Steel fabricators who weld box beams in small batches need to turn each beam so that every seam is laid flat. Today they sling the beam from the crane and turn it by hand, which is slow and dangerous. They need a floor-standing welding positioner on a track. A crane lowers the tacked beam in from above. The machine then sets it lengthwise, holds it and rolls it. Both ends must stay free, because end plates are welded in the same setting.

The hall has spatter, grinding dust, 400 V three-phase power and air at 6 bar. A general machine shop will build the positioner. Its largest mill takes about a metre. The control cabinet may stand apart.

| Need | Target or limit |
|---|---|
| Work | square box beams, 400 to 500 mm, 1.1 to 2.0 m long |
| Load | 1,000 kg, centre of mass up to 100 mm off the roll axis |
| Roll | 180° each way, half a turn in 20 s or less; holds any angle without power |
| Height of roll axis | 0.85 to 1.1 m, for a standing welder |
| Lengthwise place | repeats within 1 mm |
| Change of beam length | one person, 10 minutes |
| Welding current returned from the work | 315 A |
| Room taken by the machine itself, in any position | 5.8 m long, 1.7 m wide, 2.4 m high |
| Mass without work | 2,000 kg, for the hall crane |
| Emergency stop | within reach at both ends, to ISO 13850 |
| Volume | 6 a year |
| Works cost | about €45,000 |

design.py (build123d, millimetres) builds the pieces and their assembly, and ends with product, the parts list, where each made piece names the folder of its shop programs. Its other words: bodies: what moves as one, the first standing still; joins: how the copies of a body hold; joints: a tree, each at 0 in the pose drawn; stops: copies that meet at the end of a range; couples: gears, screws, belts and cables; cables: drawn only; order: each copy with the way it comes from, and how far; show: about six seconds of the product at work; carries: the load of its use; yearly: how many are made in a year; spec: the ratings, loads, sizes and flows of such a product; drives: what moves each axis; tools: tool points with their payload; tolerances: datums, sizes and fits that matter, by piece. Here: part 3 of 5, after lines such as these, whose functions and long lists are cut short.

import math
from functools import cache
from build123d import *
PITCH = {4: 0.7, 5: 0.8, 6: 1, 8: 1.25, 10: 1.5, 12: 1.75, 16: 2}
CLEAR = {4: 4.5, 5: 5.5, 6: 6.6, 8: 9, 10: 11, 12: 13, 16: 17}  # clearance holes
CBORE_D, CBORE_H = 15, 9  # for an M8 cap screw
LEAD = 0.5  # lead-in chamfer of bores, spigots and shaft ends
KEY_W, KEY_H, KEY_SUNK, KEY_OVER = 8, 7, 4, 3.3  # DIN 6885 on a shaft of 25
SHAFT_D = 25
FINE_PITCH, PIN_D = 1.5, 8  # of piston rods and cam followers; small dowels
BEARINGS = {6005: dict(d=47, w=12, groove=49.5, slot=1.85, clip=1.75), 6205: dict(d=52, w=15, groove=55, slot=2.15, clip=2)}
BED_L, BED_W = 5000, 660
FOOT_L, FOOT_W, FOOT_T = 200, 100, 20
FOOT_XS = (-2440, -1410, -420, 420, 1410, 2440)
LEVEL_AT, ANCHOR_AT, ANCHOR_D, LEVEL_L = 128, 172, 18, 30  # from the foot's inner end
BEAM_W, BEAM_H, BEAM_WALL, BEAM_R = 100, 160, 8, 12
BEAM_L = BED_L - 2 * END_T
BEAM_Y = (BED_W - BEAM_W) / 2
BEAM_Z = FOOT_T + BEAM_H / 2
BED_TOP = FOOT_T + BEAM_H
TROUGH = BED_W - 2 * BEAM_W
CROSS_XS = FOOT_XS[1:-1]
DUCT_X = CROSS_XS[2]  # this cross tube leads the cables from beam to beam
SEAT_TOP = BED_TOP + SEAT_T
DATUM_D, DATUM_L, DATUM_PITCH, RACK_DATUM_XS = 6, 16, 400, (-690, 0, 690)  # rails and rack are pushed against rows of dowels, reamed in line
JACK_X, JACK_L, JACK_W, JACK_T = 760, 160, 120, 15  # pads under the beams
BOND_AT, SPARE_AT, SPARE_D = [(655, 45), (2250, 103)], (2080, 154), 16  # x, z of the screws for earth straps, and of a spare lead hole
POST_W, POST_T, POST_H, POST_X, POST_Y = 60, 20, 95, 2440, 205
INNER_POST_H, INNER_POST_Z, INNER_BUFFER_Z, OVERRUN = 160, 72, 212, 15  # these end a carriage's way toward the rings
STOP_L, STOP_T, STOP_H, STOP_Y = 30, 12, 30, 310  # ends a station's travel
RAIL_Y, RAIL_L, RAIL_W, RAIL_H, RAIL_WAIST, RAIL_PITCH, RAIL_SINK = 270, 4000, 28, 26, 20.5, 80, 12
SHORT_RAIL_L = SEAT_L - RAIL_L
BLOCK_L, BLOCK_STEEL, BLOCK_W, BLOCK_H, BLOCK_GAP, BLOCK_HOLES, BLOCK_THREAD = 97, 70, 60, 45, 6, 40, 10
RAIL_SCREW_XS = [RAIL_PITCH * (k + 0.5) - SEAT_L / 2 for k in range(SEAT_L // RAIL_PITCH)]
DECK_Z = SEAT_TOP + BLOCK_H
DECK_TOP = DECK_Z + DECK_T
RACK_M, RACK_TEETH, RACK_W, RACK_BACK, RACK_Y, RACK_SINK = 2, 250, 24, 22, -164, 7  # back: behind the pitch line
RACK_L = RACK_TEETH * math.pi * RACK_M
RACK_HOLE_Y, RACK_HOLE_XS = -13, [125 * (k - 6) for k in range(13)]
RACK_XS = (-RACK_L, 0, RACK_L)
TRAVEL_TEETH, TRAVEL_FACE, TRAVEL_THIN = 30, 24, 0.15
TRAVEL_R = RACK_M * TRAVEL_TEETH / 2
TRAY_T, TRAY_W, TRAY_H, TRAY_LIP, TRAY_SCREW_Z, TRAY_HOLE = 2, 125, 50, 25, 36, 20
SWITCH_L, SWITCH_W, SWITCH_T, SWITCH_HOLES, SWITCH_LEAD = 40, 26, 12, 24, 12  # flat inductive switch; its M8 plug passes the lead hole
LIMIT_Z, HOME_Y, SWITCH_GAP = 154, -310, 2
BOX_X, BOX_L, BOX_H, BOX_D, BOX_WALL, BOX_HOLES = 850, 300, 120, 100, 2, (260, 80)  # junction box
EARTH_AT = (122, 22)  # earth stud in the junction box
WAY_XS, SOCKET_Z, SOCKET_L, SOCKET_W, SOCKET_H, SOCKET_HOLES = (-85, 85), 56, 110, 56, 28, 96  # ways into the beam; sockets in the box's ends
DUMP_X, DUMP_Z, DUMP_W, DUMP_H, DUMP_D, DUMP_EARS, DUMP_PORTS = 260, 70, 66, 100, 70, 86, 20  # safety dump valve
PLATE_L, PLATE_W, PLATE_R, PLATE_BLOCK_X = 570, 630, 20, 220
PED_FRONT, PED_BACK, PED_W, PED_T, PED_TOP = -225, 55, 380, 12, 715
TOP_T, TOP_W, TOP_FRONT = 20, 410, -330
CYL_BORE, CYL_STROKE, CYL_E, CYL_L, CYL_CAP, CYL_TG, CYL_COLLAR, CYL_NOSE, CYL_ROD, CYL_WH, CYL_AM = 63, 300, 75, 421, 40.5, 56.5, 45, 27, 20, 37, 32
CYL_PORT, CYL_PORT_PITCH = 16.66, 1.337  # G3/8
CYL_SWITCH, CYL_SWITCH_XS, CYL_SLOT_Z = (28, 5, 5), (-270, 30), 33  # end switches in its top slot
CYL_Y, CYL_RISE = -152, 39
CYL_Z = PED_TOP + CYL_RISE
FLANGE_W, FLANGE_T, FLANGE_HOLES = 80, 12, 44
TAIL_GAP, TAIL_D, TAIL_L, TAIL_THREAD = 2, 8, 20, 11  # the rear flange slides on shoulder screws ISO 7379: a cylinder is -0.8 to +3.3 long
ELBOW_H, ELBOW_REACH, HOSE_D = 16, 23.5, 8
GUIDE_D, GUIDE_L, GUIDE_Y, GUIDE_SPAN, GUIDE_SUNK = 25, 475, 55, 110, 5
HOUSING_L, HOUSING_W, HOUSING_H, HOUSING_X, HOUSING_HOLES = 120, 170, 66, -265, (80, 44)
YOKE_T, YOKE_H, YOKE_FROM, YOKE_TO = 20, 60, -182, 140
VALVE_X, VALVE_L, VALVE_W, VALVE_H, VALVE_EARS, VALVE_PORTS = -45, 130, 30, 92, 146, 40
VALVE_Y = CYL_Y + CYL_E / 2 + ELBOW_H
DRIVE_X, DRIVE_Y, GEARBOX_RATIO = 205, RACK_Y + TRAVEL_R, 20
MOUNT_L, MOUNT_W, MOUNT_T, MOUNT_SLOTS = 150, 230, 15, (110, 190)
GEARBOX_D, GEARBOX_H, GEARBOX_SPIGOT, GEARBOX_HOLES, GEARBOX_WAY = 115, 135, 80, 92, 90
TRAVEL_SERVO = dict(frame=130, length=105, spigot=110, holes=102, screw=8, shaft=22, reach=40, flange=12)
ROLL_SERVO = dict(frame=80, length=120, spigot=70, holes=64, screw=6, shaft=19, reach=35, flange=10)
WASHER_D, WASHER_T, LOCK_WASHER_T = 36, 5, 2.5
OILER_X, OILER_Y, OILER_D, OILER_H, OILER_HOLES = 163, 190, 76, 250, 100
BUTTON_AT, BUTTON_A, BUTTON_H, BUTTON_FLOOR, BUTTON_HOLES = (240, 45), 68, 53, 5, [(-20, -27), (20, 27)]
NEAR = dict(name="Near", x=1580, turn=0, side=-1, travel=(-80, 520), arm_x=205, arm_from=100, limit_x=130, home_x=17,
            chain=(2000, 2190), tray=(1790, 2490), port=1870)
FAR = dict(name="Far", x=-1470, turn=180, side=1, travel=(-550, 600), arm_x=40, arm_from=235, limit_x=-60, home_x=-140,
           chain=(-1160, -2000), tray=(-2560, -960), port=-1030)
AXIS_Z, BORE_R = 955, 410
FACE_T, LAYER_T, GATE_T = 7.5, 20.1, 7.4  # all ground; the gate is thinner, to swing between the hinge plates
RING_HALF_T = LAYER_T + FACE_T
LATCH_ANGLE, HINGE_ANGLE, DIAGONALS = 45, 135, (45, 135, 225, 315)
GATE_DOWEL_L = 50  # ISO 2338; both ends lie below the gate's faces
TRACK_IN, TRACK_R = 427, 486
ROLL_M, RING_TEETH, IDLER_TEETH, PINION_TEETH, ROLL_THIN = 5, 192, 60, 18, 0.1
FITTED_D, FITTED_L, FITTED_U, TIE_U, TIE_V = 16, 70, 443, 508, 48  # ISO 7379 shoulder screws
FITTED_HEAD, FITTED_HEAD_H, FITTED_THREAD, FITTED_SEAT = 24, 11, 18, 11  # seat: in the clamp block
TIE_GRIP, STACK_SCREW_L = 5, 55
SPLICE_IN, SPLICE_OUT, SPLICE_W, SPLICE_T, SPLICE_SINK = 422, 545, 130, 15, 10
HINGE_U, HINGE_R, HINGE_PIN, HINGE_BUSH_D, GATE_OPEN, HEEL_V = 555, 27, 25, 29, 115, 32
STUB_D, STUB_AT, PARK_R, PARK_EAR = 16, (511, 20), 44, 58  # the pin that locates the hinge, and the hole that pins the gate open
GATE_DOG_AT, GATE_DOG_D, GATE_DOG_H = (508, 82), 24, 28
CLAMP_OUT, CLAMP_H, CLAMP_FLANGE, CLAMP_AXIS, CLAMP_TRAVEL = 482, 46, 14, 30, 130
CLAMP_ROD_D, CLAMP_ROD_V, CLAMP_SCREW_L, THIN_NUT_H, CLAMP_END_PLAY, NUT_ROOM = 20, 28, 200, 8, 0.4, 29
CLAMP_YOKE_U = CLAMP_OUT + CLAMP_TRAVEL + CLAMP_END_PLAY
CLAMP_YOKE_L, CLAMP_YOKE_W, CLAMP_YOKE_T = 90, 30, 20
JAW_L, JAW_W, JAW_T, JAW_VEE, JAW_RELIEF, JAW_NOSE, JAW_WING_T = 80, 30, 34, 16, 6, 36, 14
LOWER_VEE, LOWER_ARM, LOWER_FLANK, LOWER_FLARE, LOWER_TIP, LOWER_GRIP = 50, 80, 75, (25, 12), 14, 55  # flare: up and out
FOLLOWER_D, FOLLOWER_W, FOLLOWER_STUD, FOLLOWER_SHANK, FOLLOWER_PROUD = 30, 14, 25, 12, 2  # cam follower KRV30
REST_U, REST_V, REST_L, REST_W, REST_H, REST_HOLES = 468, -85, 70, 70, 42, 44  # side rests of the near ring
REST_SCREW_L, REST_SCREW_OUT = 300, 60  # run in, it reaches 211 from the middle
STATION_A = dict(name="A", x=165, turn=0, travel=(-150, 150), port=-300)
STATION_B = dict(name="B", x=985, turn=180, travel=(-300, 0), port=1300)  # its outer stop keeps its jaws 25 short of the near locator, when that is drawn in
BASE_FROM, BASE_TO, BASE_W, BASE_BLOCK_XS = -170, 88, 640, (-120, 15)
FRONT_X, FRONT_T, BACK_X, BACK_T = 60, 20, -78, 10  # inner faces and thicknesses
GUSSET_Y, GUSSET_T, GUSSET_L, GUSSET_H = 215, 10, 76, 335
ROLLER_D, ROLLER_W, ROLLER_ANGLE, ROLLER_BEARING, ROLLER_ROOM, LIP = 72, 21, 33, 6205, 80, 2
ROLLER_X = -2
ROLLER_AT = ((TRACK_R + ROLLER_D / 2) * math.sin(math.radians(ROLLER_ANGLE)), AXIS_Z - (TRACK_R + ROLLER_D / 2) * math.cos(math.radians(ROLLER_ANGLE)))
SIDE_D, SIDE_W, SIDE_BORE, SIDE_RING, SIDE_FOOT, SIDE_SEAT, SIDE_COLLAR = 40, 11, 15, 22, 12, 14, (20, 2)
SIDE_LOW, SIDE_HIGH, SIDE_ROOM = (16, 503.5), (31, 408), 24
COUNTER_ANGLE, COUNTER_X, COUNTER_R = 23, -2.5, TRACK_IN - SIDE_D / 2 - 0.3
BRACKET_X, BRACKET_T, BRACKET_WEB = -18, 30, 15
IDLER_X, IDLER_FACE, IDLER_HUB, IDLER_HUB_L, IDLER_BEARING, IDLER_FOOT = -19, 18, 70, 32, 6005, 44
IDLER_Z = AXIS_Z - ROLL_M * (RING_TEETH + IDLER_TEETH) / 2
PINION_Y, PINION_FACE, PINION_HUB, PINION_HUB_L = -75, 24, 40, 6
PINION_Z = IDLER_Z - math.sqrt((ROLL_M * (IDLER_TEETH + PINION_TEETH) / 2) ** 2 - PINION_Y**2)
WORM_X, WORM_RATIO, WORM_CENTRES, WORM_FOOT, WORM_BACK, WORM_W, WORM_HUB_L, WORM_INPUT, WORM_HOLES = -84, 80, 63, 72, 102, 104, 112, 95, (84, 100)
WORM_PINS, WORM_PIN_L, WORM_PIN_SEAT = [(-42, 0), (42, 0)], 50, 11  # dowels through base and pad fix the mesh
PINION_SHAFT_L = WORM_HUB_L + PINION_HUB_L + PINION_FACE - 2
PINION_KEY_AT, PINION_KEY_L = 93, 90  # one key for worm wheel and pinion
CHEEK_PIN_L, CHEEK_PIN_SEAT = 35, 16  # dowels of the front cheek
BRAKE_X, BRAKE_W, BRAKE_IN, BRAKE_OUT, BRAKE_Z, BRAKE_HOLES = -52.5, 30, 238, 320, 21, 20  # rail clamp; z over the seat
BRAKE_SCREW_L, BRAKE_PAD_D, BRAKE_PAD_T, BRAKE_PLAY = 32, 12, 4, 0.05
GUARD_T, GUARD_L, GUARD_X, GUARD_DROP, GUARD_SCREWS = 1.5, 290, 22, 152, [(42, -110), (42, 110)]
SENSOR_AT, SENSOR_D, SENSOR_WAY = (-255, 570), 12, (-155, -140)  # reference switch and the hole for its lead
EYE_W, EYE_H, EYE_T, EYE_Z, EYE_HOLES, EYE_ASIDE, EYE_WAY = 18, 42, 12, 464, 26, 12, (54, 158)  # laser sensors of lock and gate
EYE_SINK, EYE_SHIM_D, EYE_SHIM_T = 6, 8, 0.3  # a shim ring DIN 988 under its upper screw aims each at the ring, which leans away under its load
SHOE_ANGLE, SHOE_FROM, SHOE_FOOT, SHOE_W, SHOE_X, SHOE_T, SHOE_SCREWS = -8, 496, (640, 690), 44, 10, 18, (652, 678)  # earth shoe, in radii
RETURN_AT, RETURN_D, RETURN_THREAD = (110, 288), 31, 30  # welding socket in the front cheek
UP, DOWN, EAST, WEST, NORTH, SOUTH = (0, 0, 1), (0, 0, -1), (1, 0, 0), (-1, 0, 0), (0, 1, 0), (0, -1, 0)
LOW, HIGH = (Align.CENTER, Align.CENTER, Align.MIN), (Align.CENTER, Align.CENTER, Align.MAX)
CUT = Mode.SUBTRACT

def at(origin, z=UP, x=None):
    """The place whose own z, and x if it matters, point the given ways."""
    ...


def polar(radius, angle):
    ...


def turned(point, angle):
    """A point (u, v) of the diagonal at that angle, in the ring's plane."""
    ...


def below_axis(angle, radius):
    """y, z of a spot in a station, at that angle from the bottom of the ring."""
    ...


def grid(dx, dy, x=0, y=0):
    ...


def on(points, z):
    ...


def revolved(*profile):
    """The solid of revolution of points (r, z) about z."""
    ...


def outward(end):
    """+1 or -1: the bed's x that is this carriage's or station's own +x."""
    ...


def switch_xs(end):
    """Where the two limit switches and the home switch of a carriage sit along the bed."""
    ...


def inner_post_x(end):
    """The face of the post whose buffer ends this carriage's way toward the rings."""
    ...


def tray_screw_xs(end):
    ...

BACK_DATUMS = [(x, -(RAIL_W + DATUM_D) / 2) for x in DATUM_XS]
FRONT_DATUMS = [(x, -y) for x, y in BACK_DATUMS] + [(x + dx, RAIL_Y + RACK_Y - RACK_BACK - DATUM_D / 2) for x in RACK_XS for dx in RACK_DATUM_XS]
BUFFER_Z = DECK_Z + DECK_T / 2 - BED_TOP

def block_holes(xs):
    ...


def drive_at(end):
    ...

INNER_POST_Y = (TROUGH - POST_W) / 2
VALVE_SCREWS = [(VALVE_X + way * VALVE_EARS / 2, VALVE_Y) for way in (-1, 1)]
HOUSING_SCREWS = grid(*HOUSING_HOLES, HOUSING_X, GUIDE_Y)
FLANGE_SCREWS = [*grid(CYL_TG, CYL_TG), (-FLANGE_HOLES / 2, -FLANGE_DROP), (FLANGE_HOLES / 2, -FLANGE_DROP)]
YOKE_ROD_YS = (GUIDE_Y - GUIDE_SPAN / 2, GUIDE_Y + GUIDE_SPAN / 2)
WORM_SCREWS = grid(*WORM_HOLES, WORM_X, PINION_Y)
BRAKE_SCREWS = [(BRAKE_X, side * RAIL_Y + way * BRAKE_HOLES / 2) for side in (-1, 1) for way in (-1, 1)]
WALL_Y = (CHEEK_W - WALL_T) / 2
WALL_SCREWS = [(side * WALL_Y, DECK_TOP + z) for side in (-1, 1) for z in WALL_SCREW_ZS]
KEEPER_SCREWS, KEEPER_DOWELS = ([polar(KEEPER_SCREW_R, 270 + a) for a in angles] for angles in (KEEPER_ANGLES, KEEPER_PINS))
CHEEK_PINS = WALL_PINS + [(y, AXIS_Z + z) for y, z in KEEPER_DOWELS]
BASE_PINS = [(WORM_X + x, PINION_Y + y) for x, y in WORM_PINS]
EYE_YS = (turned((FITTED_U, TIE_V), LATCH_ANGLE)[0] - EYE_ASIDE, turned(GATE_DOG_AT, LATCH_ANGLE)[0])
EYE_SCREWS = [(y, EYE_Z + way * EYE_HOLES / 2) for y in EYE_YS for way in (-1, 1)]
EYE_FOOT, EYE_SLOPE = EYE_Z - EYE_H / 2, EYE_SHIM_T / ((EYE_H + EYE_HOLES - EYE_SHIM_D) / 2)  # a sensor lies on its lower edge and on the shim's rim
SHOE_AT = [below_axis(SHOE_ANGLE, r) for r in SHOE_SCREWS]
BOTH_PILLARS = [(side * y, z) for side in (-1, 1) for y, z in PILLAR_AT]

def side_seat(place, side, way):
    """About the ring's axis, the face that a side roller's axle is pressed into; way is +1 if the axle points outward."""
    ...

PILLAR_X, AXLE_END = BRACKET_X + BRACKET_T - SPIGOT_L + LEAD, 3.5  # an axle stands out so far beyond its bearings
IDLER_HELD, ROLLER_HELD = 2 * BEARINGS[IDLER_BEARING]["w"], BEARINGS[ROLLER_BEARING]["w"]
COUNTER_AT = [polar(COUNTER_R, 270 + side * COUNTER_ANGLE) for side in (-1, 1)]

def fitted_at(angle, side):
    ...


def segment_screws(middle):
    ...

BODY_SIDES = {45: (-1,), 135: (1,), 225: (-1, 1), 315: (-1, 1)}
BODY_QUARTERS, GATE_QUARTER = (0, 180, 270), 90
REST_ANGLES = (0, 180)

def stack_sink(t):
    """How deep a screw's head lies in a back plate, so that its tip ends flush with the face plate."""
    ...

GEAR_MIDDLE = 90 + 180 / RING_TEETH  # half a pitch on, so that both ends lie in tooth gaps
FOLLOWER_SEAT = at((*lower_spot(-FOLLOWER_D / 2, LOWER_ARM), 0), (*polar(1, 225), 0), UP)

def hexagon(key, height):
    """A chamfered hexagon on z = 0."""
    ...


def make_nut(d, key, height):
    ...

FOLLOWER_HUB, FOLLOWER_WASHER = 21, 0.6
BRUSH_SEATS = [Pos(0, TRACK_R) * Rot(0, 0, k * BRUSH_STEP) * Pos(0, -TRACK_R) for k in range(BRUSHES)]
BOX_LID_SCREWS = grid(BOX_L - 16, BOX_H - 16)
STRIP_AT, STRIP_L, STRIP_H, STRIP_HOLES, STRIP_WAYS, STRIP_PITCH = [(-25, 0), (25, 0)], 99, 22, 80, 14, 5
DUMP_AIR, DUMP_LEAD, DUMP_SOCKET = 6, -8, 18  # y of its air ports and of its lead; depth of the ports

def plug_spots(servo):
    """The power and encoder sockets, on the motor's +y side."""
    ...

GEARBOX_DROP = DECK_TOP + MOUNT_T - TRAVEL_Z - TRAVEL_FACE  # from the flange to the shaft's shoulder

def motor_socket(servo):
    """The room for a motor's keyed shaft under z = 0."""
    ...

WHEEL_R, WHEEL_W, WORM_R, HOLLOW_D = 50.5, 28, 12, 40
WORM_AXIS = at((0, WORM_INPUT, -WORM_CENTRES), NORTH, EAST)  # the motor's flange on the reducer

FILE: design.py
@cache
def make_worm_housing():
    """The output runs along x through the origin; the foot is on top and the motor stands on +y."""
    servo = ROLL_SERVO
    with BuildPart() as housing:
        with Locations((0, 0, WORM_FOOT)):
            Box(WORM_W, 2 * WORM_FOOT, WORM_FOOT + WORM_BACK, align=HIGH)
        fillet(housing.edges().filter_by(Axis.X), 8)
        with Locations(*[at((way * WORM_W / 2, 0, 0), (way, 0, 0)) for way in (-1, 1)]):
            Cylinder(62, 3, align=HIGH, mode=CUT)
            Cylinder(40, 6)  # bearing cover with its lip seal
        with Locations(WORM_AXIS):
            Cylinder(34, 30, align=HIGH)
            Box(servo["frame"], servo["frame"], 12, align=HIGH)
            Cylinder(servo["spigot"] / 2, 4, align=HIGH, mode=CUT)
            with Locations(*grid(servo["holes"], servo["holes"])):
                Cylinder(6 / 2, 12, align=HIGH, mode=CUT)
            add(revolved((0, 0), (16.03, 0), (16.03, -49.95), (22, -49.95), (22, -140.05), (10.03, -140.05), (10.03, -160), (0, -160)), mode=CUT)
        with Locations(at((0, 0, 0), EAST)):
            Cylinder(WHEEL_R + 6, 2 * WHEEL_W + 0.1, mode=CUT)  # oil bath
            Cylinder(HOLLOW_D / 2 + 0.03, 2 * WORM_W, mode=CUT)
        with Locations(*on(grid(*WORM_HOLES), WORM_FOOT)):
            Cylinder(8 / 2, 17, align=HIGH, mode=CUT)
        with Locations(*on(WORM_PINS, WORM_FOOT)):
            Cylinder(PIN_D / 2, WORM_PIN_SEAT, align=HIGH, mode=CUT)  # reamed in place, once the mesh is set
    return housing.part


@cache
def make_worm_wheel():
    """Along z, with its keyed hollow shaft."""
    with BuildPart() as wheel:
        Cylinder(WHEEL_R, WHEEL_W)
        Cylinder(28, 2 * WHEEL_W)
        Cylinder(HOLLOW_D / 2, WORM_HUB_L)
        Cylinder(SHAFT_D / 2, WORM_HUB_L, mode=CUT)
        Box(SHAFT_D / 2 + KEY_OVER, KEY_W, WORM_HUB_L, align=(Align.MIN, Align.CENTER, Align.CENTER), mode=CUT)
    return wheel.part


@cache
def make_worm():
    with BuildPart() as worm:
        add(revolved((0, -6), (16, -6), (16, -50), (20, -50), (20, -56), (WORM_R, -56), (WORM_R, -134), (20, -134), (20, -140), (10, -140), (10, -158), (0, -158)))
        add(motor_socket(ROLL_SERVO), mode=CUT)
    return worm.part


CYL_PORT_ZS = (-CYL_CAP / 2, CYL_CAP / 2 - CYL_L)


@cache
def make_cylinder_body():
    """The front face lies on z = 0, the rod points up and the ports to +y."""
    with BuildPart() as body:
        with Locations(*[(0, 0, z) for z in CYL_PORT_ZS]):
            Box(CYL_E, CYL_E, CYL_CAP)
        fillet(body.edges().filter_by(Axis.Z), 7.5)
        with BuildSketch(Plane.XY.offset(-CYL_CAP)):
            RectangleRounded(CYL_E - 3, CYL_E - 3, 9)
            with PolarLocations(CYL_E / 2 - 1.5, 4):
                Rectangle(6, 5, mode=CUT)  # sensor slots
        extrude(amount=2 * CYL_CAP - CYL_L)
        Cylinder(CYL_COLLAR / 2, CYL_NOSE, align=LOW)
        with Locations((0, 0, -CYL_L)):
            Cylinder(CYL_COLLAR / 2, 4, align=HIGH)
        with Locations((0, 0, -CYL_L / 2)):
            Cylinder(CYL_BORE / 2, CYL_L - 2 * CYL_CAP, mode=CUT)
        with Locations((0, 0, CYL_NOSE - CYL_CAP)):
            Cylinder(CYL_ROD / 2 + 0.1, 2 * CYL_CAP, mode=CUT)
        with Locations(*on(grid(CYL_TG, CYL_TG), 0), *on(grid(CYL_TG, CYL_TG), -CYL_L)):
            Cylinder(8 / 2, 32, mode=CUT)
        with Locations(*[at((0, CYL_E / 2, z), NORTH) for z in CYL_PORT_ZS]):
            Cylinder(CYL_PORT / 2, 20, mode=CUT)
        with Locations(*[at((CYL_SLOT_Z, 0, TOP_FRONT - x), EAST, UP) for x in CYL_SWITCH_XS]):
            Box(*CYL_SWITCH, align=LOW)  # its two end switches
    return body.part


@cache
def make_cylinder_rod():
    back, piston = CYL_CAP - CYL_L + 0.05, CYL_L - 2 * CYL_CAP - CYL_STROKE - 0.1
    return revolved((0, back), (CYL_BORE / 2 - 0.1, back), (CYL_BORE / 2 - 0.1, back + piston), (CYL_ROD / 2, back + piston), (CYL_ROD / 2, CYL_WH), (8, CYL_WH),
                    (8, CYL_WH + CYL_AM - 1), (7, CYL_WH + CYL_AM), (0, CYL_WH + CYL_AM))


@cache
def make_elbow():
    with BuildPart() as elbow:
        add(hexagon(20, 6))
        Cylinder(CYL_PORT / 2, 8, align=HIGH)
        Cylinder(7.5, ELBOW_H + 7.5, align=LOW)
        with Locations(at((0, 0, ELBOW_H), EAST)):
            Cylinder(7, ELBOW_REACH, align=LOW)
            Cylinder(HOSE_D / 2 + 0.1, ELBOW_REACH, align=LOW, mode=CUT)
        with Locations((0, 0, ELBOW_H)):
            Cylinder(2.8, ELBOW_H + 8, align=HIGH, mode=CUT)
    return elbow.part


@cache
def make_regulator():
    """An elbow with a pressure regulator, whose knob stands on top."""
    with BuildPart() as regulator:
        add(make_elbow())
        with Locations((0, 0, ELBOW_H + 7.5)):
            Cylinder(9, 30, align=LOW)
    return regulator.part


@cache
def make_valve():
    """On its sub-base: outlets in the ends, supply and coil lead underneath."""
    with BuildPart() as valve:
        Box(VALVE_EARS + 14, VALVE_W, 8, align=LOW)
        Box(VALVE_L, VALVE_W, 55, align=LOW)
        with Locations((-32, 0, 55), (32, 0, 55)):
            Box(58, VALVE_W - 2, VALVE_H - 55, align=LOW)
        fillet(valve.edges().group_by(Axis.Z)[-1], 5)
        with GridLocations(VALVE_EARS, 1, 2, 1):
            Cylinder(CLEAR[5] / 2, 20, mode=CUT)
        with Locations(*[at((way * VALVE_L / 2, 0, CYL_RISE), (way, 0, 0)) for way in (-1, 1)], at((-VALVE_PORTS / 2, 0, 0), DOWN)):
            Cylinder(HOSE_D / 2 + 0.1, 18, align=HIGH, mode=CUT)
    return valve.part


@cache
def make_oiler():
    with BuildPart() as oiler:
        Box(OILER_D, OILER_HOLES + 18, 8, align=LOW)
        Cylinder(OILER_D / 2, OILER_H - 45, align=LOW)
        with GridLocations(1, OILER_HOLES, 1, 2):
            Cylinder(CLEAR[6] / 2, 20, mode=CUT)
    return oiler.part


@cache
def make_oiler_head():
    with BuildPart() as head:
        with Locations((0, 0, OILER_H)):
            Cylinder(OILER_D / 2, 45, align=HIGH)
        chamfer(head.edges().group_by(Axis.Z)[-1], 8)
    return head.part


@cache
def make_button_box():
    with BuildPart() as box:
        with BuildSketch():
            RectangleRounded(BUTTON_A, BUTTON_A, 5)
        extrude(amount=BUTTON_H)
        with Locations(*on(BUTTON_HOLES, BUTTON_H)):
            CounterBoreHole(CLEAR[4] / 2, 4.5, BUTTON_H - BUTTON_FLOOR)
        with Locations((0, 0, BUTTON_H)):
            Cylinder(14.5, 11, align=LOW)
    return box.part


@cache
def make_button():
    with BuildPart() as button:
        with Locations((0, 0, BUTTON_H + 11)):
            Cylinder(9, 9, align=LOW)
        with Locations((0, 0, BUTTON_H + 20)):
            Cylinder(20, 19, align=LOW)
        fillet(button.edges().group_by(Axis.Z)[-1], 9)
    return button.part


@cache
def make_return_socket():
    """An insulated panel socket, whose flange lies on z = 0; a stud at its back takes the lead."""
    r = RETURN_D / 2 - 0.2
    return revolved((0, -RETURN_THREAD - 16), (8, -RETURN_THREAD - 16), (8, -RETURN_THREAD), (r, -RETURN_THREAD), (r, 0), (20, 0), (19, 14), (6.5, 14), (6.5, -10), (0, -10))


@cache
def make_return_nut():
    return make_nut(RETURN_D - 0.4, 41, 8)


# ================================================================ the copies, in their order of assembly
PLACES, BODIES, JOINS, ORDER = {}, {"bed": []}, [], []
JOINTS, STOPS, COUPLES, DRIVES, TOOLS = [], [], [], [], []


class Bench:
    """Puts copies on one body, in the coordinates of one frame, and notes each step."""

    def __init__(self, body, frame, steps):
        self.body, self.frame, self.steps = body, frame, steps

    def on(self, body=None, frame=Location()):
        return Bench(body or self.body, self.frame * frame, self.steps)

    def point(self, p):
        return [round(v, 3) for v in (self.frame * Pos(*p)).position]

    def way(self, d):
        return [round(v, 4) + 0.0 for v in (self.frame * Pos(*d)).position - self.frame.position]

    def enter(self, piece, *spots):
        places = PLACES.setdefault(piece, [])
        names = [f"{piece}-{len(places) + k + 1}" for k in range(len(spots))]
        places += [self.frame * (spot if isinstance(spot, Location) else Pos(*spot)) for spot in spots]
        BODIES.setdefault(self.body, []).extend(names)
        return names

    def step(self, names, way=None, travel=0, path=None):
        move = {"path": [self.way(leg) for leg in path]} if path else {"from": self.way(way), "travel": travel} if way else {}
        self.steps.append({"put": list(names), **move})
        return names

    def put(self, piece, spots, way=None, travel=0, path=None):
        return self.step(self.enter(piece, *spots), way, travel, path)

    def screw(self, size, points, way=UP, kind="Cap screw", sunk=25):
        """Screws whose heads bear at the points, driven in from that way."""
        return self.put(f"{kind} {size}", [at(p, way) for p in points], way, int(size.rpartition("x")[2]) + sunk)

    def aside(self, name):
        """A bench for a group that is built aside."""
        self.steps.append({"group": name, "steps": []})
        group = Bench(self.body, self.frame, self.steps[-1]["steps"])
        group.name = "@" + name
        return group

    def joint(self, name, kind, moves, point, axis, span=None, **more):
        JOINTS.append({"name": name, "type": kind, "on": self.body, "moves": moves, "at": self.point(point), "axis": self.way(axis),
                       **({"range": list(span)} if span else {}), **more})


def join(how, firsts, seconds):
    JOINS.extend([a, b, how] for a in firsts for b in seconds)


def follow(follower, drive, between, **how):
    COUPLES.append({"follows": follower, "drive": drive, "between": between, **how})


def frame_of(end):
    return Location((end["x"], 0, 0), (0, 0, end["turn"]))


def upright(x, y=0, z=0):
    """A plate across the bed, with its own z along +x."""
    return at((x, y, z), EAST, NORTH)


def fit_servo(bench, size, servo, rotor_body):
    """The motor goes down onto the flange z = 0 of the bench; gives its stator and rotor."""
    fixed = [name for part in ("stator", "brake", "encoder") for name in bench.enter(f"{size} {part}", Location())]
    rotor = bench.on(rotor_body).enter(f"{size} rotor", Location())
    bench.step(fixed + rotor, UP, servo["reach"] + 15)
    bench.screw({8: "M8x25", 6: "M6x20"}[servo["screw"]], on(grid(servo["holes"], servo["holes"]), servo["flange"]))
    bench.put("Motor plug", [at(p, NORTH) for p in plug_spots(servo)], NORTH, 25)
    return [fixed[0], rotor[0]]


def close_shaft(shaft, z, way):
    """An end washer on the face z of a keyed hub, under a wedge-locked screw."""
    shaft.put("Shaft washer", [at((0, 0, z), way)], way, 15)
    shaft.put("Lock washer", [at((0, 0, z + way[2] * WASHER_T), way)], way, 15)
    shaft.screw("M8x20", [(0, 0, z + way[2] * (WASHER_T + LOCK_WASHER_T))], way)

def build_bed():
    bed = Bench("bed", Location(), ORDER)
    # All seams are MAG fillet welds, made in a jig.
    frame, seats = bed.aside("bed frame"), {}
    front = frame.put("Front beam", [(0, -BEAM_Y, BEAM_Z)])
    across = lambda x: Location((x, 0, BEAM_Z), (0, 0, 90))
    ends = frame.put("End tube", [across(way * (BEAM_L - BEAM_W) / 2) for way in (-1, 1)], NORTH, 20)
    crosses = frame.put("Cross tube", [across(x) for x in CROSS_XS], NORTH, 20)
    back = frame.put("Back beam", [(0, BEAM_Y, BEAM_Z)], NORTH, 20)
    join("weld", ends + crosses, front + back)
    for way, tube in zip((-1, 1), ends):
        join("weld", frame.put("End plate", [at((way * BEAM_L / 2, 0, BEAM_Z), (way, 0, 0))], (way, 0, 0), 20), front + back)
        posts = [at((way * (POST_X + POST_T), y, BED_TOP), (-way, 0, 0), UP) for y in (-POST_Y, POST_Y)]
        join("weld", frame.put("Stop post", posts, UP, 20), [tube])
    for side, beam_copy, station in ((-1, front, STATION_B), (1, back, STATION_A)):
        join("weld", frame.put("Foot", [Location((x, side * TROUGH / 2, 0), (0, 0, side * 90)) for x in FOOT_XS], DOWN, 20), beam_copy)
        join("weld", frame.put("Jack pad", [Location((JACK_X, side * TROUGH / 2, FOOT_T), (0, 0, side * 90))], DOWN, 20), beam_copy)
        clamp_x = station["x"] + outward(station) * BRAKE_X
        xs = [clamp_x + stroke + way * (BRAKE_W + STOP_L) / 2 for way, stroke in zip((-1, 1), station["travel"])]
        station["stops"] = frame.put("Station stop", [at((x, side * STOP_Y, BED_TOP), NORTH, UP) for x in xs], UP, 20)
        join("weld", station["stops"], beam_copy)
    inner_posts = [at((inner_post_x(end) - outward(end) * POST_T, INNER_POST_Y, INNER_POST_Z), (outward(end), 0, 0), UP) for end in (NEAR, FAR)]
    join("weld", frame.put("Inner post", inner_posts, SOUTH, 20), back)
    # The seats go on last, when the frame is stress-relieved and straightened within 1. They are shimmed level within 0.2 and stitch-welded
    # from the middle outward, so that the 0.5 left on them cleans up; the shims are left out
    for side, beam_copy, piece in ((-1, front, "Front seat"), (1, back, "Back seat")):
        seats[side] = frame.put(piece, [(0, side * RAIL_Y, BED_TOP)], UP, 20)
        join("weld", seats[side], beam_copy)
    bed.step([frame.name])
    bed.put("Bonding screw", [at((x, -BED_W / 2, z), SOUTH) for x, z in BOND_AT], SOUTH, 30)
    bed.put("Levelling screw", [(x, side * (TROUGH / 2 + LEVEL_AT), LEVEL_L) for x in FOOT_XS for side in (-1, 1)], UP, 30)

    for side, datums in ((-1, FRONT_DATUMS), (1, BACK_DATUMS)):
        join("press", bed.put(f"Dowel {DATUM_D}x{DATUM_L}", [(x, side * RAIL_Y + y, BED_TOP) for x, y in datums], UP, 30), seats[side])
    for piece, x in (("Rail", -SHORT_RAIL_L / 2), ("Short rail", RAIL_L / 2)):
        bed.put(piece, [(side * x, side * RAIL_Y, SEAT_TOP) for side in (-1, 1)], UP, 120)
    bed.screw("M8x25", [(x, side * RAIL_Y, SEAT_TOP + RAIL_H - RAIL_SINK) for side in (-1, 1) for x in RAIL_SCREW_XS])
    for x in RACK_XS:
        bed.put("Rack", [(x, RACK_Y, SEAT_TOP)], UP, 120)
    bed.screw("M6x25", [(x + dx, RACK_Y + RACK_HOLE_Y, SEAT_TOP + RACK_W - RACK_SINK) for x in RACK_XS for dx in RACK_HOLE_XS])
    # The blocks are run onto the rails from the ends, the inner ones first.
    pairs = [(s["x"] + outward(s) * dx, f"cradle {s['name']}") for s in (STATION_A, STATION_B) for dx in BASE_BLOCK_XS]
    pairs += [(e["x"] + way * PLATE_BLOCK_X, f"{e['name'].lower()} carriage") for e in (NEAR, FAR) for way in (-1, 1)]
    for x, body in sorted(pairs, key=lambda pair: abs(pair[0])):
        bed.on(body).put("Guide block", [(x, side * RAIL_Y, SEAT_TOP) for side in (-1, 1)], (math.copysign(1, x), 0, 0), BED_L / 2 + BLOCK_L - abs(x))
    buffers = [((way * POST_X, y, BED_TOP + BUFFER_Z), -way) for way in (-1, 1) for y in (-POST_Y, POST_Y)]
    for point, way in buffers + [((inner_post_x(end), INNER_POST_Y, INNER_BUFFER_Z), outward(end)) for end in (NEAR, FAR)]:
        spot = at(point, (way, 0, 0))
        bed.step(bed.enter("Buffer stud", spot) + bed.enter("Buffer", spot), (way, 0, 0), 30)

    for side in (-1, 1):
        bed.put(f"Grommet {BEAM_WALL}", [at((DUCT_X, side * (TROUGH / 2 + BEAM_WALL), BEAM_Z), (0, side, 0))], (0, side, 0), BEAM_W + 15)
    for station in (STATION_A, STATION_B):
        bed.put(f"Grommet {BEAM_WALL}", [at((station["port"], TROUGH / 2, BEAM_Z), SOUTH)], SOUTH, 20)
    for end in (NEAR, FAR):
        way = outward(end)
        bed.put(f"Grommet {BEAM_WALL}", [at((end["port"], way * BED_W / 2, BEAM_Z), (0, way, 0))], (0, way, 0), 20)
        inner = min(end["tray"], key=abs)
        bed.put(f"{end['name']} tray", [Location((inner, way * BED_W / 2, FOOT_T), (0, 0, end["turn"]))], path=[(0, 0, 15), (0, 150 * way, 0)])
        bed.screw("M6x10", [(x, way * (BED_W / 2 + TRAY_T), FOOT_T + TRAY_SCREW_Z) for x in tray_screw_xs(end)], (0, way, 0))
        limits, home = switch_xs(end)
        for spot in [*(at((x, -BED_W / 2, LIMIT_Z), SOUTH) for x in limits), at((home, HOME_Y, BED_TOP))]:
            switch = bed.on(frame=spot)
            switch.put("Switch", [Location()], UP, 30)
            switch.screw("M4x12", [(side * SWITCH_HOLES / 2, 0, SWITCH_T - 6) for side in (-1, 1)])

    box = bed.on(frame=at((BOX_X, BED_W / 2, BEAM_Z), NORTH))
    box.put("Junction box", [Location()], UP, 120)
    box.screw("M6x10", on(grid(*BOX_HOLES), BOX_WALL))
    box.put("Earth stud", [(*EARTH_AT, BOX_WALL)], UP, 100)
    box.put(f"Grommet {BEAM_WALL + BOX_WALL}", [(x, 0, BOX_WALL) for x in WAY_XS], UP, 120)
    box.put("Terminal strip", on(STRIP_AT, BOX_WALL + 10), UP, 100)
    box.screw("M4x12", [(x, y + way * STRIP_HOLES / 2, BOX_WALL + 16) for x, y in STRIP_AT for way in (-1, 1)])
    for way in (-1, 1):
        socket = box.on(frame=at((way * BOX_L / 2, 0, SOCKET_Z), (way, 0, 0)))
        socket.put("Base socket", [Location()], UP, 20)
        socket.screw("M4x12", [(side * SOCKET_HOLES / 2, 0, 4) for side in (-1, 1)])
    box.put("Box lid", [(0, 0, BOX_D)], UP, 40)
    box.screw("M4x12", on(BOX_LID_SCREWS, BOX_D + 2 * BOX_WALL))

    dump = bed.on(frame=at((DUMP_X, BED_W / 2, DUMP_Z), NORTH))
    dump.put(f"Grommet {BEAM_WALL}", [Location()], UP, 20)
    dump.put("Dump valve", [Location()], UP, 60)
    dump.screw("M6x16", [(way * DUMP_EARS / 2, 0, 8) for way in (-1, 1)])
    dump.put("Air inlet", [(0, DUMP_AIR, DUMP_D)], UP, 30)


def build_roll_drive(cradle, tag):
    """Worm reducer, pinion and motor, hung under the cradle's base."""
    line = math.degrees(math.atan2(IDLER_Z - PINION_Z, -PINION_Y))
    phase = line + ((line + 90) * IDLER_TEETH / 360 % 1 + 0.5) * 360 / PINION_TEETH
    drive = cradle.aside(f"roll drive {tag}")
    unit = drive.on(frame=Pos(WORM_X, PINION_Y, PINION_Z))
    shaft = unit.on(f"roll pinion {tag}", upright(0) * Rot(0, 0, phase))
    flange = unit.on(frame=WORM_AXIS * Rot(0, 0, 180))
    wheel, worm = shaft.enter("Worm wheel", Location()), flange.on(f"roll rotor {tag}").enter("Worm", Location())
    drive.step(unit.enter("Worm housing", Location()) + wheel + worm)
    keyed, start = shaft.aside(f"pinion shaft {tag}"), 1 - WORM_HUB_L / 2
    keyed.put("Pinion shaft", [(0, 0, start)])
    keyed.put("Key", [at((SHAFT_D / 2 - KEY_SUNK, 0, start + PINION_KEY_AT), EAST, UP)], EAST, 15)
    shaft.step([keyed.name], UP, PINION_SHAFT_L + 10)
    gear = shaft.put("Roll pinion", [(0, 0, WORM_HUB_L / 2 + PINION_HUB_L)], UP, 50)
    for z, way in ((-WORM_HUB_L / 2, DOWN), (WORM_HUB_L / 2 + PINION_HUB_L + PINION_FACE, UP)):
        close_shaft(shaft, z, way)
    motor = fit_servo(flange, "Roll motor", ROLL_SERVO, f"roll rotor {tag}")
    pad = cradle.put("Reducer pad", [(WORM_X, PINION_Y, PINION_Z + WORM_FOOT)], DOWN, 30)
    cradle.step([drive.name], DOWN, 40)
    cradle.screw("M8x45", on(WORM_SCREWS, DECK_TOP - CBORE_H))
    join("press", cradle.put(f"Dowel {PIN_D}x{WORM_PIN_L}", on(BASE_PINS, DECK_TOP - WORM_PIN_L), UP, 60), pad)
    unit.joint(f"roll pinion {tag}", "hinge", f"roll pinion {tag}", (0, 0, 0), EAST)
    flange.joint(f"roll rotor {tag}", "hinge", f"roll rotor {tag}", (0, 0, 0), UP)
    follow(f"roll rotor {tag}", f"roll pinion {tag}", worm + wheel, ratio=WORM_RATIO, unit=True)
    return gear, motor


def fit_wheel(bench, piece, body, size, count):
    """A roller or idler with its bearings and circlip, about the bench's z. Gives the group, the wheel and the inner rings."""
    group, width = bench.aside(body), BEARINGS[size]["w"]
    turning = group.on(body)
    wheel, inners = turning.put(piece, [Location()]), []
    for k in range(count):
        spot = (0, 0, LIP + k * width)
        inner, outer = group.enter(f"Bearing {size} inner", spot), turning.enter(f"Bearing {size} outer", spot)
        group.step(inner + outer, UP, 40)
        join("press", outer, wheel)  # seat M7; the bearings are sealed, 2RS
        inners += inner
    turning.put(f"Bore circlip {size}", [(0, 0, LIP + count * width)], UP, 15)
    bench.joint(body, "hinge", body, (0, 0, LIP + count * width / 2), UP)
    return group, wheel, inners


def fit_side_roller(bench, holder, body):
    """A sealed track roller on an axle that is pressed into the bench's face z = 0. Its inner ring stands still, on a seat h6 between collar and circlip."""
    collar = SIDE_COLLAR[1]
    axle = bench.put("Guide axle", [(0, 0, LEAD - SIDE_SEAT)], UP, 25)
    bench.step(bench.enter("Side roller inner", (0, 0, collar)) + bench.on(body).enter("Side roller", (0, 0, collar)), UP, 20)
    bench.put("Side circlip", [(0, 0, collar + SIDE_W)], UP, 10)
    join("press", axle, holder)
    bench.joint(body, "hinge", body, (0, 0, collar + SIDE_W / 2), UP)


def shoe_frame():
    return upright(0, *below_axis(SHOE_ANGLE, TRACK_R)) * Rot(0, 0, SHOE_ANGLE)


def build_front_cheek(station, tag):
    """The grey cheek with rollers, idler, earth shoe and sensors; its main screws are driven from outside. Gives the group, its plate, the rollers and the idler."""
    cheek, rollers, outer = station.aside(f"front cheek {tag}"), [], FRONT_X + FRONT_T
    plate = cheek.put("Front cheek", [upright(FRONT_X)])
    cheek.put("Sensor shim", [at((FRONT_X, y, EYE_Z + EYE_HOLES / 2), WEST) for y in EYE_YS], WEST, 20)
    aimed = Rot(math.degrees(math.atan(EYE_SLOPE)), 0, 0) * Pos(0, EYE_H / 2)
    cheek.put("Laser sensor", [at((FRONT_X, y, EYE_FOOT), WEST, SOUTH) * aimed for y in EYE_YS], WEST, 20)
    cheek.screw("M4x12", [(FRONT_X - EYE_T + EYE_SINK - EYE_SLOPE * (z - EYE_FOOT), y, z) for y, z in EYE_SCREWS], WEST)
    cheek.put("Return socket", [upright(outer, *RETURN_AT)], EAST, 60)
    cheek.put("Return nut", [at((FRONT_X, *RETURN_AT), WEST)], WEST, 40)
    cheek.step(cheek.enter("Earth shoe", shoe_frame()) + cheek.enter("Earth brush", *[shoe_frame() * seat for seat in BRUSH_SEATS]), WEST, 20)
    cheek.screw("M8x30", [(outer, y, z) for y, z in SHOE_AT], EAST)
    cheek.put("Pillar", [upright(PILLAR_X, y, z) for y, z in BOTH_PILLARS], WEST, 15)
    for k, (side, piece) in enumerate(((1, "Roller bracket"), (-1, "Left bracket")), 1):
        group, body, (y, z) = cheek.aside(f"bracket {tag}{k}"), f"roller {tag}{k}", ROLLER_AT
        bracket = group.put(piece, [upright(BRACKET_X)])
        axle = group.put("Roller axle", [upright(BRACKET_X, side * y, z)], EAST, 40)
        wheel_group, wheel, inners = fit_wheel(group.on(frame=upright(ROLLER_X, side * y, z)), "Roller", body, ROLLER_BEARING, 1)
        group.step([wheel_group.name], EAST, 25)
        group.put("Shaft circlip", [upright(ROLLER_X + LIP + ROLLER_HELD, side * y, z)], EAST, 15)
        join("press", axle, bracket + inners)
        rollers.append((body, wheel))
        fit_side_roller(group.on(frame=upright(0, 0, AXIS_Z) * side_seat(SIDE_LOW, side, -1)), bracket, f"side roller {tag}{k}")
        cheek.step([group.name], WEST, 25)
    cheek.screw("M12x90", [(outer, y, z) for y, z in BOTH_PILLARS], EAST, "Sunk screw")
    axle = cheek.put("Idler axle", [upright(IDLER_X + LIP - AXLE_END, 0, IDLER_Z)], WEST, 15)
    cheek.screw("M12x40", [(outer, 0, IDLER_Z)], EAST, "Sunk screw")
    group, idler, inners = fit_wheel(cheek.on(frame=upright(IDLER_X, 0, IDLER_Z) * Rot(0, 0, 90)), "Idler", f"idler {tag}", IDLER_BEARING, 2)
    cheek.step([group.name], WEST, 40)
    cheek.put("Shaft circlip", [at((IDLER_X + LIP, 0, IDLER_Z), WEST)], WEST, 15)
    join("press", axle, inners)
    return cheek, plate, rollers, idler


def build_keeper(hub, tag):
    group = hub.aside(f"keeper {tag}")
    keeper = group.put("Keeper", [Location()])
    for k, side in enumerate((1, -1)):
        fit_side_roller(group.on(frame=side_seat(SIDE_HIGH, side, 1)), keeper, f"side roller {tag}{k + 3}")
        fit_side_roller(group.on(frame=at((*COUNTER_AT[k], COUNTER_X), DOWN)), keeper, f"counter roller {tag}{k + 1}")
    hub.step([group.name], path=[(0, 90, 0), (0, 0, 110)])
    hub.screw("M8x40", on(KEEPER_SCREWS, FRONT_X + FRONT_T))


def stack_quarters(bench, quarters, back, face, t):
    """Back plate, gear, track and face plate, screwed together. Gives the plates, gears and tracks."""
    plates = bench.put(back, [(0, 0, -LAYER_T - t)])
    gears = [bench.put("Gear segment", [Location((0, 0, -LAYER_T), (0, 0, a - GEAR_MIDDLE))], UP, 30)[0] for a in quarters]
    tracks = [bench.put("Track segment", [Rot(0, 0, a - 90)], UP, 30)[0] for a in quarters]
    plates += bench.put(face, [(0, 0, LAYER_T)], UP, 20)
    bench.screw(f"M8x{STACK_SCREW_L}", on([p for a in quarters for p in segment_screws(a)], stack_sink(t) - LAYER_T - t), DOWN, "Sunk screw")
    return plates, gears, tracks


CLAMP_TURNS = CLAMP_TRAVEL * 360 / PITCH[16]


def build_clamp(block, block_copy, name, angle):
    """On the bench of its block: the screw draws yoke, rods and jaw toward the work. At its working torque of 20 N m it presses with 6 kN."""
    slide, spindle = f"clamp {name}", f"clamp screw {name}"
    moving = block.on(slide)
    rods = lambda u: [(u, side * CLAMP_ROD_V, CLAMP_AXIS) for side in (-1, 1)]
    moving.put("Clamp rod", [at(p, EAST) for p in rods(SPLICE_IN)], EAST, 200)
    if angle < 180:
        jaw = moving.put("Jaw", [at((SPLICE_IN, 0, CLAMP_AXIS), WEST)], WEST, 30)
        moving.screw("M8x30", rods(SPLICE_IN - JAW_WING_T), WEST, "Sunk screw")
    else:  # one piece serves both sides, turned over
        lower = moving.on(frame=Location((SPLICE_IN, 0, CLAMP_AXIS), (180 * (angle > 270), 0, 0)))
        jaw = lower.put("Lower jaw", [Location()], WEST, 30)
        moving.screw("M8x70", rods(SPLICE_IN - LOWER_GRIP), WEST, sunk=90)
        seat, roller = lower.on(frame=FOLLOWER_SEAT), f"jaw roller {name}"
        seat.step(seat.enter("Follower stud", Location()) + seat.on(roller).enter("Follower", (0, 0, FOLLOWER_WASHER)), UP, 40)
        seat.joint(roller, "hinge", roller, (0, 0, FOLLOWER_W / 2), UP)
    group, head = moving.aside(spindle), CLAMP_YOKE_U + CLAMP_YOKE_T
    group.put("Clamp yoke", [at((CLAMP_YOKE_U, 0, CLAMP_AXIS), EAST)])
    bolt = group.on(spindle).screw(f"M16x{CLAMP_SCREW_L}", [(head, 0, CLAMP_AXIS)], EAST, "Hex bolt")
    for k in range(2):  # two nuts, jammed together, are the collar that draws the yoke back
        nut = group.on(spindle).put("Thin nut", [at((CLAMP_YOKE_U - CLAMP_END_PLAY - k * THIN_NUT_H, 0, CLAMP_AXIS), WEST)], WEST, CLAMP_SCREW_L)
    moving.step([group.name], EAST, CLAMP_SCREW_L)
    moving.screw("M8x35", rods(head), EAST)
    block.joint(slide, "slide", slide, (CLAMP_OUT, 0, CLAMP_AXIS), WEST, (0, CLAMP_TRAVEL))
    moving.joint(spindle, "hinge", spindle, (head, 0, CLAMP_AXIS), WEST, (0, CLAMP_TURNS))
    follow(slide, spindle, block_copy + bolt, ratio=PITCH[16] / 360)
    STOPS.extend([{"joint": spindle, "at": 0, "between": jaw + block_copy}, {"joint": spindle, "at": CLAMP_TURNS, "between": nut + block_copy}])


LOCK_OUT = 49 * 360


def build_ring(hub, tag):
    """On a bench whose z is the roll axis. Gives the group and the lowest gear and track segments."""
    ring = hub.on(f"ring {tag}").aside(f"ring {tag}")
    plates, gears, tracks = stack_quarters(ring, BODY_QUARTERS, "Ring back", "Ring face", FACE_T)
    under = at((0, 0, -RING_HALF_T), DOWN)
    shoulder = RING_HALF_T + SPLICE_T - SPLICE_SINK - FITTED_L
    blocks, covers = {}, {}
    for a in DIAGONALS:
        diagonal = ring.on(frame=Rot(0, 0, a))
        blocks[a] = diagonal.put("Clamp block", [under], DOWN, 20)
        covers[a] = diagonal.put({LATCH_ANGLE: "Latch plate", HINGE_ANGLE: "Hinge plate"}.get(a, "Splice plate"), [(0, 0, RING_HALF_T)], UP, 20)
        diagonal.put("Fitted screw", [(FITTED_U, side * TIE_V, shoulder) for side in BODY_SIDES[a]], UP, 100)
        for way in (UP, DOWN):
            diagonal.screw("M8x12", [(TIE_U, side * TIE_V, way[2] * (RING_HALF_T + TIE_GRIP)) for side in BODY_SIDES[a]], way)

    name, pivot = f"gate {tag}", polar(HINGE_U, HINGE_ANGLE)
    gate = ring.on(name).aside(name)
    leaves, gate_gear, gate_track = stack_quarters(gate, [GATE_QUARTER], "Gate back", "Gate face", GATE_T)
    dog = turned(GATE_DOG_AT, LATCH_ANGLE)
    gate.put("Gate dog", [(*dog, LAYER_T + GATE_T)], UP, 20)
    gate.screw("M8x25", [(*dog, LAYER_T + GATE_T + GATE_DOG_H - CBORE_H - 1)])
    # A dowel m6 in a hole H7 is a light drive fit; hinge plate and clamp block cover its ends
    join("press", gate.put(f"Dowel {FITTED_D}x{GATE_DOWEL_L}", [(*fitted_at(HINGE_ANGLE, -1), -GATE_DOWEL_L / 2)], UP, 70), gate_track)
    for leaf, way in zip(leaves, (DOWN, UP)):
        join("press", gate.put("Hinge bush", [at((*pivot, way[2] * (LAYER_T + GATE_T - 0.1)), (0, 0, -way[2]))], way, 20), [leaf])
    ring.step([gate.name], NORTH, 300)
    for way, holder in ((UP, covers), (DOWN, blocks)):
        for piece, spot in (("Hinge pin", pivot), ("Stub pin", turned(STUB_AT, HINGE_ANGLE))):
            join("press", ring.put(piece, [at((*spot, way[2] * (LAYER_T + LEAD)), way)], way, 40), holder[HINGE_ANGLE])
    ring.on(f"lock {tag}").put("Lock pin", [(*fitted_at(LATCH_ANGLE, 1), -RING_HALF_T - FITTED_SEAT)], UP, 110)
    ring.joint(f"lock {tag}", "screw", f"lock {tag}", (*fitted_at(LATCH_ANGLE, 1), 0), UP, (0, LOCK_OUT), pitch=PITCH[12], comes_out=True)
    # The gate is swung with the work's hoist alone, by the eye in its back plate. Open, it leans on its heel, 27 degrees past balance;
    # the lock pin then goes into the hinge plate's spare hole and pins it there
    ring.joint(name, "hinge", name, (*pivot, 0), UP, (0, GATE_OPEN), after={f"lock {tag}": LOCK_OUT})
    STOPS.extend([{"joint": name, "at": 0, "between": [gate_track[0], tracks[0]]}, {"joint": name, "at": GATE_OPEN, "between": [leaves[1], plates[1]]}])

    for k, a in enumerate(DIAGONALS):
        build_clamp(ring.on(frame=Rot(0, 0, a) * under), blocks[a], f"{tag}{k + 1}", a)
    for a in REST_ANGLES * (tag == "B"):
        rest = ring.on(frame=Rot(0, 0, a) * Pos(REST_U, REST_V) * under)
        rest.put("Side rest", [Location()], UP, 20)
        rest.screw("M8x40", [(0, side * REST_HOLES / 2, REST_H - CBORE_H) for side in (-1, 1)])
        group = rest.aside(f"rest screw {a}")
        group.screw(f"M16x{REST_SCREW_L}", [(REST_L / 2 + REST_SCREW_OUT, 0, REST_H / 2)], EAST, "Hex bolt")
        group.put("Thin nut", [at((REST_L / 2, 0, REST_H / 2), EAST)], WEST, REST_SCREW_L)
        rest.step([group.name], EAST, REST_SCREW_L + 30)
    return ring, gears[-1], tracks[-1]


def build_station(end):
    tag, body = end["name"], f"cradle {end['name']}"
    station = Bench(body, frame_of(end), ORDER)
    clamps = station.put("Rail clamp", [at((BRAKE_X, side * RAIL_Y, SEAT_TOP + BLOCK_GAP), UP, (0, side, 0)) for side in (1, -1)], UP, 60)

    cradle = station.aside(body)  # MAG fillet welds
    base = cradle.put("Cradle base", [(0, 0, DECK_Z)])
    back = cradle.put("Back cheek", [upright(BACK_X - BACK_T)], UP, 20)
    ribs = cradle.put("Gusset", [at((BACK_X - BACK_T, side * GUSSET_Y - GUSSET_T / 2, DECK_TOP), NORTH, WEST) for side in (-1, 1)], WEST, 90)
    walls = cradle.put("Side wall", [at((BACK_X, side * WALL_Y, DECK_TOP), SOUTH, EAST) for side in (-1, 1)], UP, 20)
    join("weld", back + ribs + walls, base)
    join("weld", ribs + walls, back)
    pinion_copy, motor = build_roll_drive(cradle, tag)
    cradle.put("Gear guard", [at((0, 0, DECK_Z), UP, SOUTH)], EAST, 110)
    cradle.screw("M6x10", on(GUARD_SCREWS, DECK_Z - GUARD_T), DOWN)
    station.step([cradle.name], path=[(0, 35 * outward(end), 0), (0, 0, 260)])
    station.screw("M8x20", on(block_holes(BASE_BLOCK_XS) + BRAKE_SCREWS, DECK_TOP - CBORE_H))
    station.put("Roll switch", [at((BACK_X - BACK_T, *SENSOR_AT), WEST)], WEST, 30)

    # At 25 N m each screw presses with 8 kN; the two clamps hold 3 kN, and an end slide pushes a station with 0.94.
    screws = {}
    for name, side in ((f"rail screw {tag}1", 1), (f"rail screw {tag}2", -1)):
        spot = at((BRAKE_X, side * (RAIL_Y + RAIL_W / 2 + BRAKE_SCREW_L + BRAKE_PAD_T), SEAT_TOP + BRAKE_Z), (0, side, 0), UP)
        screws[name], = station.on(name).put("Rail screw", [spot], (0, side, 0), 60)
        station.on(frame=spot).joint(name, "screw", name, (0, 0, 0), UP, (0, 90), pitch=PITCH[16])
    grip = [screws[f"rail screw {tag}1"], {"A": "Rail-2", "B": "Rail-1"}[tag]]
    Bench("bed", Location(), ORDER).joint(f"station {tag}", "slide", body, (end["x"], 0, DECK_Z), EAST, end["travel"], after=dict.fromkeys(screws, 90), holds_by=grip)
    STOPS.extend({"joint": f"station {tag}", "at": stroke, "between": [clamps[0], stop]} for stroke, stop in zip(end["travel"], end["stops"]))

    cheek, plate, rollers, idler = build_front_cheek(station, tag)
    station.step([cheek.name], path=[(0, 5, 12), (0, 0, 500)])
    station.screw("M8x35", [(FRONT_X + FRONT_T, y, z) for y, z in WALL_SCREWS], EAST)
    hub = station.on(frame=upright(0, 0, AXIS_Z))
    ring, gear, track = build_ring(hub, tag)
    station.step([ring.name], UP, 400)
    build_keeper(hub, tag)
    pins = station.put(f"Dowel {PIN_D}x{CHEEK_PIN_L}", [at((FRONT_X + FRONT_T, y, z), WEST) for y, z in CHEEK_PINS], EAST, 45)
    join("press", pins, plate)

    roll = f"roll {tag}"
    Bench(body, Location(), ORDER).joint(roll, "hinge", f"ring {tag}", (end["x"], 0, AXIS_Z), EAST, (-180, 180))
    follow(f"idler {tag}", roll, idler + [gear], ratio=-outward(end) * RING_TEETH / IDLER_TEETH)
    follow(f"roll pinion {tag}", f"idler {tag}", pinion_copy + idler, ratio=-IDLER_TEETH / PINION_TEETH)
    for name, wheel in rollers:
        follow(name, roll, wheel + [track], friction=True)
    # 2.39 N m x 80 x 0.57 x 192 / 18 x 0.95 = 1100 N m, at 1500 rpm; the amplifier limits the peak to what the worm wheel bears.
    # 500 kg at 100 off the axis asks 490 N m, and rollers and earth shoe some 60 more.
    DRIVES.append({"joint": roll, "by": motor, "rated": 1100, "peak": 1500, "speed": 10.5, "brake": True})
    TOOLS.append({"on": track, "at": [end["x"], 100, AXIS_Z], "payload_kg": 500})


def build_end_slide(carriage, tag):
    slide = carriage.on(f"{tag} slide")
    flange_spots = [at((TOP_FRONT + CYL_L, CYL_Y, CYL_Z), EAST, NORTH), at((TOP_FRONT, CYL_Y, CYL_Z), WEST, SOUTH)]
    group, axis = carriage.aside(f"{tag} cylinder"), at((TOP_FRONT, CYL_Y, CYL_Z), WEST, UP)
    cylinder = group.step(group.enter("Cylinder", axis) + group.on(slide.body).enter("Piston rod", axis))
    for z, turn in zip(CYL_PORT_ZS, (DOWN, UP)):
        piece = "Regulator" if tag == "far" and turn == UP else "Elbow"  # the far slide pushes at 3 bar, so that the near one holds its stop
        group.on(frame=axis).put(piece, [at((0, CYL_E / 2, z), NORTH, turn)], NORTH, 20)
    for spot in flange_spots:
        group.on(frame=spot).put("Cylinder flange", [Location()], UP, 90)
        group.on(frame=spot).screw("M8x25", on(FLANGE_SCREWS[:4], FLANGE_T), UP, "Sunk screw")
    carriage.step([group.name], UP, 60)
    rear, front = (carriage.on(frame=spot) for spot in flange_spots)
    front.screw("M8x25", on(FLANGE_SCREWS[4:], FLANGE_T), UP, "Sunk screw")
    rear.put("Tail screw", on(FLANGE_SCREWS[4:], -TAIL_GAP), UP, 45)
    carriage.put("Valve", [(VALVE_X, VALVE_Y, PED_TOP)], UP, 100)
    carriage.screw("M5x20", on(VALVE_SCREWS, PED_TOP + 8))

    group = carriage.aside(f"{tag} guide")
    housing = group.put("Guide housing", [(HOUSING_X, GUIDE_Y, PED_TOP)])
    for way in (-1, 1):
        spots = [at((HOUSING_X + way * HOUSING_L / 2, y, CYL_Z), (-way, 0, 0)) for y in YOKE_ROD_YS]
        join("press", group.put("Guide bush", spots, (way, 0, 0), 40), housing)
    carriage.step([group.name], UP, 100)
    carriage.screw("M8x70", on(HOUSING_SCREWS, PED_TOP + HOUSING_H - CBORE_H))
    face = TOP_FRONT - CYL_WH - YOKE_T
    slide.put("Guide rod", [upright(face + YOKE_T - GUIDE_SUNK, y, CYL_Z) for y in YOKE_ROD_YS], EAST, 480)
    slide.put("Slide yoke", [upright(face, 0, CYL_Z)], WEST, 50)
    slide.screw("M10x35", [(face, y, CYL_Z) for y in YOKE_ROD_YS], WEST)
    slide.put("Locator", [upright(face, CYL_Y, CYL_Z)], WEST, 30)  # the piston rod is screwed into it by its flats
    carriage.joint(slide.body, "slide", slide.body, (TOP_FRONT, CYL_Y, CYL_Z), WEST, (0, CYL_STROKE))
    # 1000 kg on the jaws' four followers takes some 200 N to shift. The far slide pushes with 935 and draws back with 1680.
    rated, peak = (935, 1680) if tag == "far" else (1680, 1870)
    DRIVES.append({"joint": slide.body, "by": cylinder, "rated": rated, "peak": peak, "speed": 200})

def build_travel_drive(carriage, end, tag):
    pinion_body, rotor_body = f"{tag} pinion", f"{tag} rotor"
    x, y = drive_at(end)
    past_gap = (end["x"] + outward(end) * x + 1.5 * RACK_L) % (math.pi * RACK_M)
    phase = 270 - math.degrees(past_gap / TRAVEL_R) - end["turn"]
    drive = carriage.on(frame=Pos(x, y, DECK_TOP + MOUNT_T))
    group = drive.aside(f"{tag} gearbox")
    shaft = group.on(pinion_body, Rot(0, 0, phase))
    output, sun = shaft.enter("Gearbox output", Location()), group.on(rotor_body).enter("Gearbox input", Location())
    group.step(group.enter("Gearbox housing", Location()) + output + sun)
    group.put("Motor plate", [(0, 0, -MOUNT_T)], DOWN, 100)
    group.screw("M8x20", on(grid(GEARBOX_HOLES, GEARBOX_HOLES), CBORE_H - MOUNT_T), DOWN)
    bottom = -GEARBOX_DROP - TRAVEL_FACE
    gear = shaft.put("Travel pinion", [(0, 0, bottom)], DOWN, 40)
    close_shaft(shaft, bottom, DOWN)
    drive.step([group.name], UP, 120)
    drive.put("Washer M10", on(grid(*MOUNT_SLOTS), 0), UP, 15)
    drive.screw("M10x35", on(grid(*MOUNT_SLOTS), 2))
    motor = fit_servo(drive.on(frame=Pos(0, 0, GEARBOX_H)), "Travel motor", TRAVEL_SERVO, rotor_body)

    travel, rack = f"{tag} travel", "Rack-3" if end is NEAR else "Rack-1"
    Bench("bed", Location(), ORDER).joint(travel, "slide", carriage.body, (end["x"], 0, DECK_Z), EAST, end["travel"])
    drive.joint(pinion_body, "hinge", pinion_body, (0, 0, 0), UP)
    drive.joint(rotor_body, "hinge", rotor_body, (0, 0, GEARBOX_H), UP)
    follow(pinion_body, travel, gear + [rack], ratio=-math.degrees(1 / TRAVEL_R))
    follow(rotor_body, pinion_body, sun + output, ratio=GEARBOX_RATIO, unit=True)
    # 4.8 N m x 20 x 0.95 / 30 mm = 3000 N; 60 mm/s is 380 rpm. The amplifier limits the peak to what the rack's teeth bear.
    DRIVES.append({"joint": travel, "by": motor, "rated": 3000, "peak": 4000, "speed": 60, "brake": True})
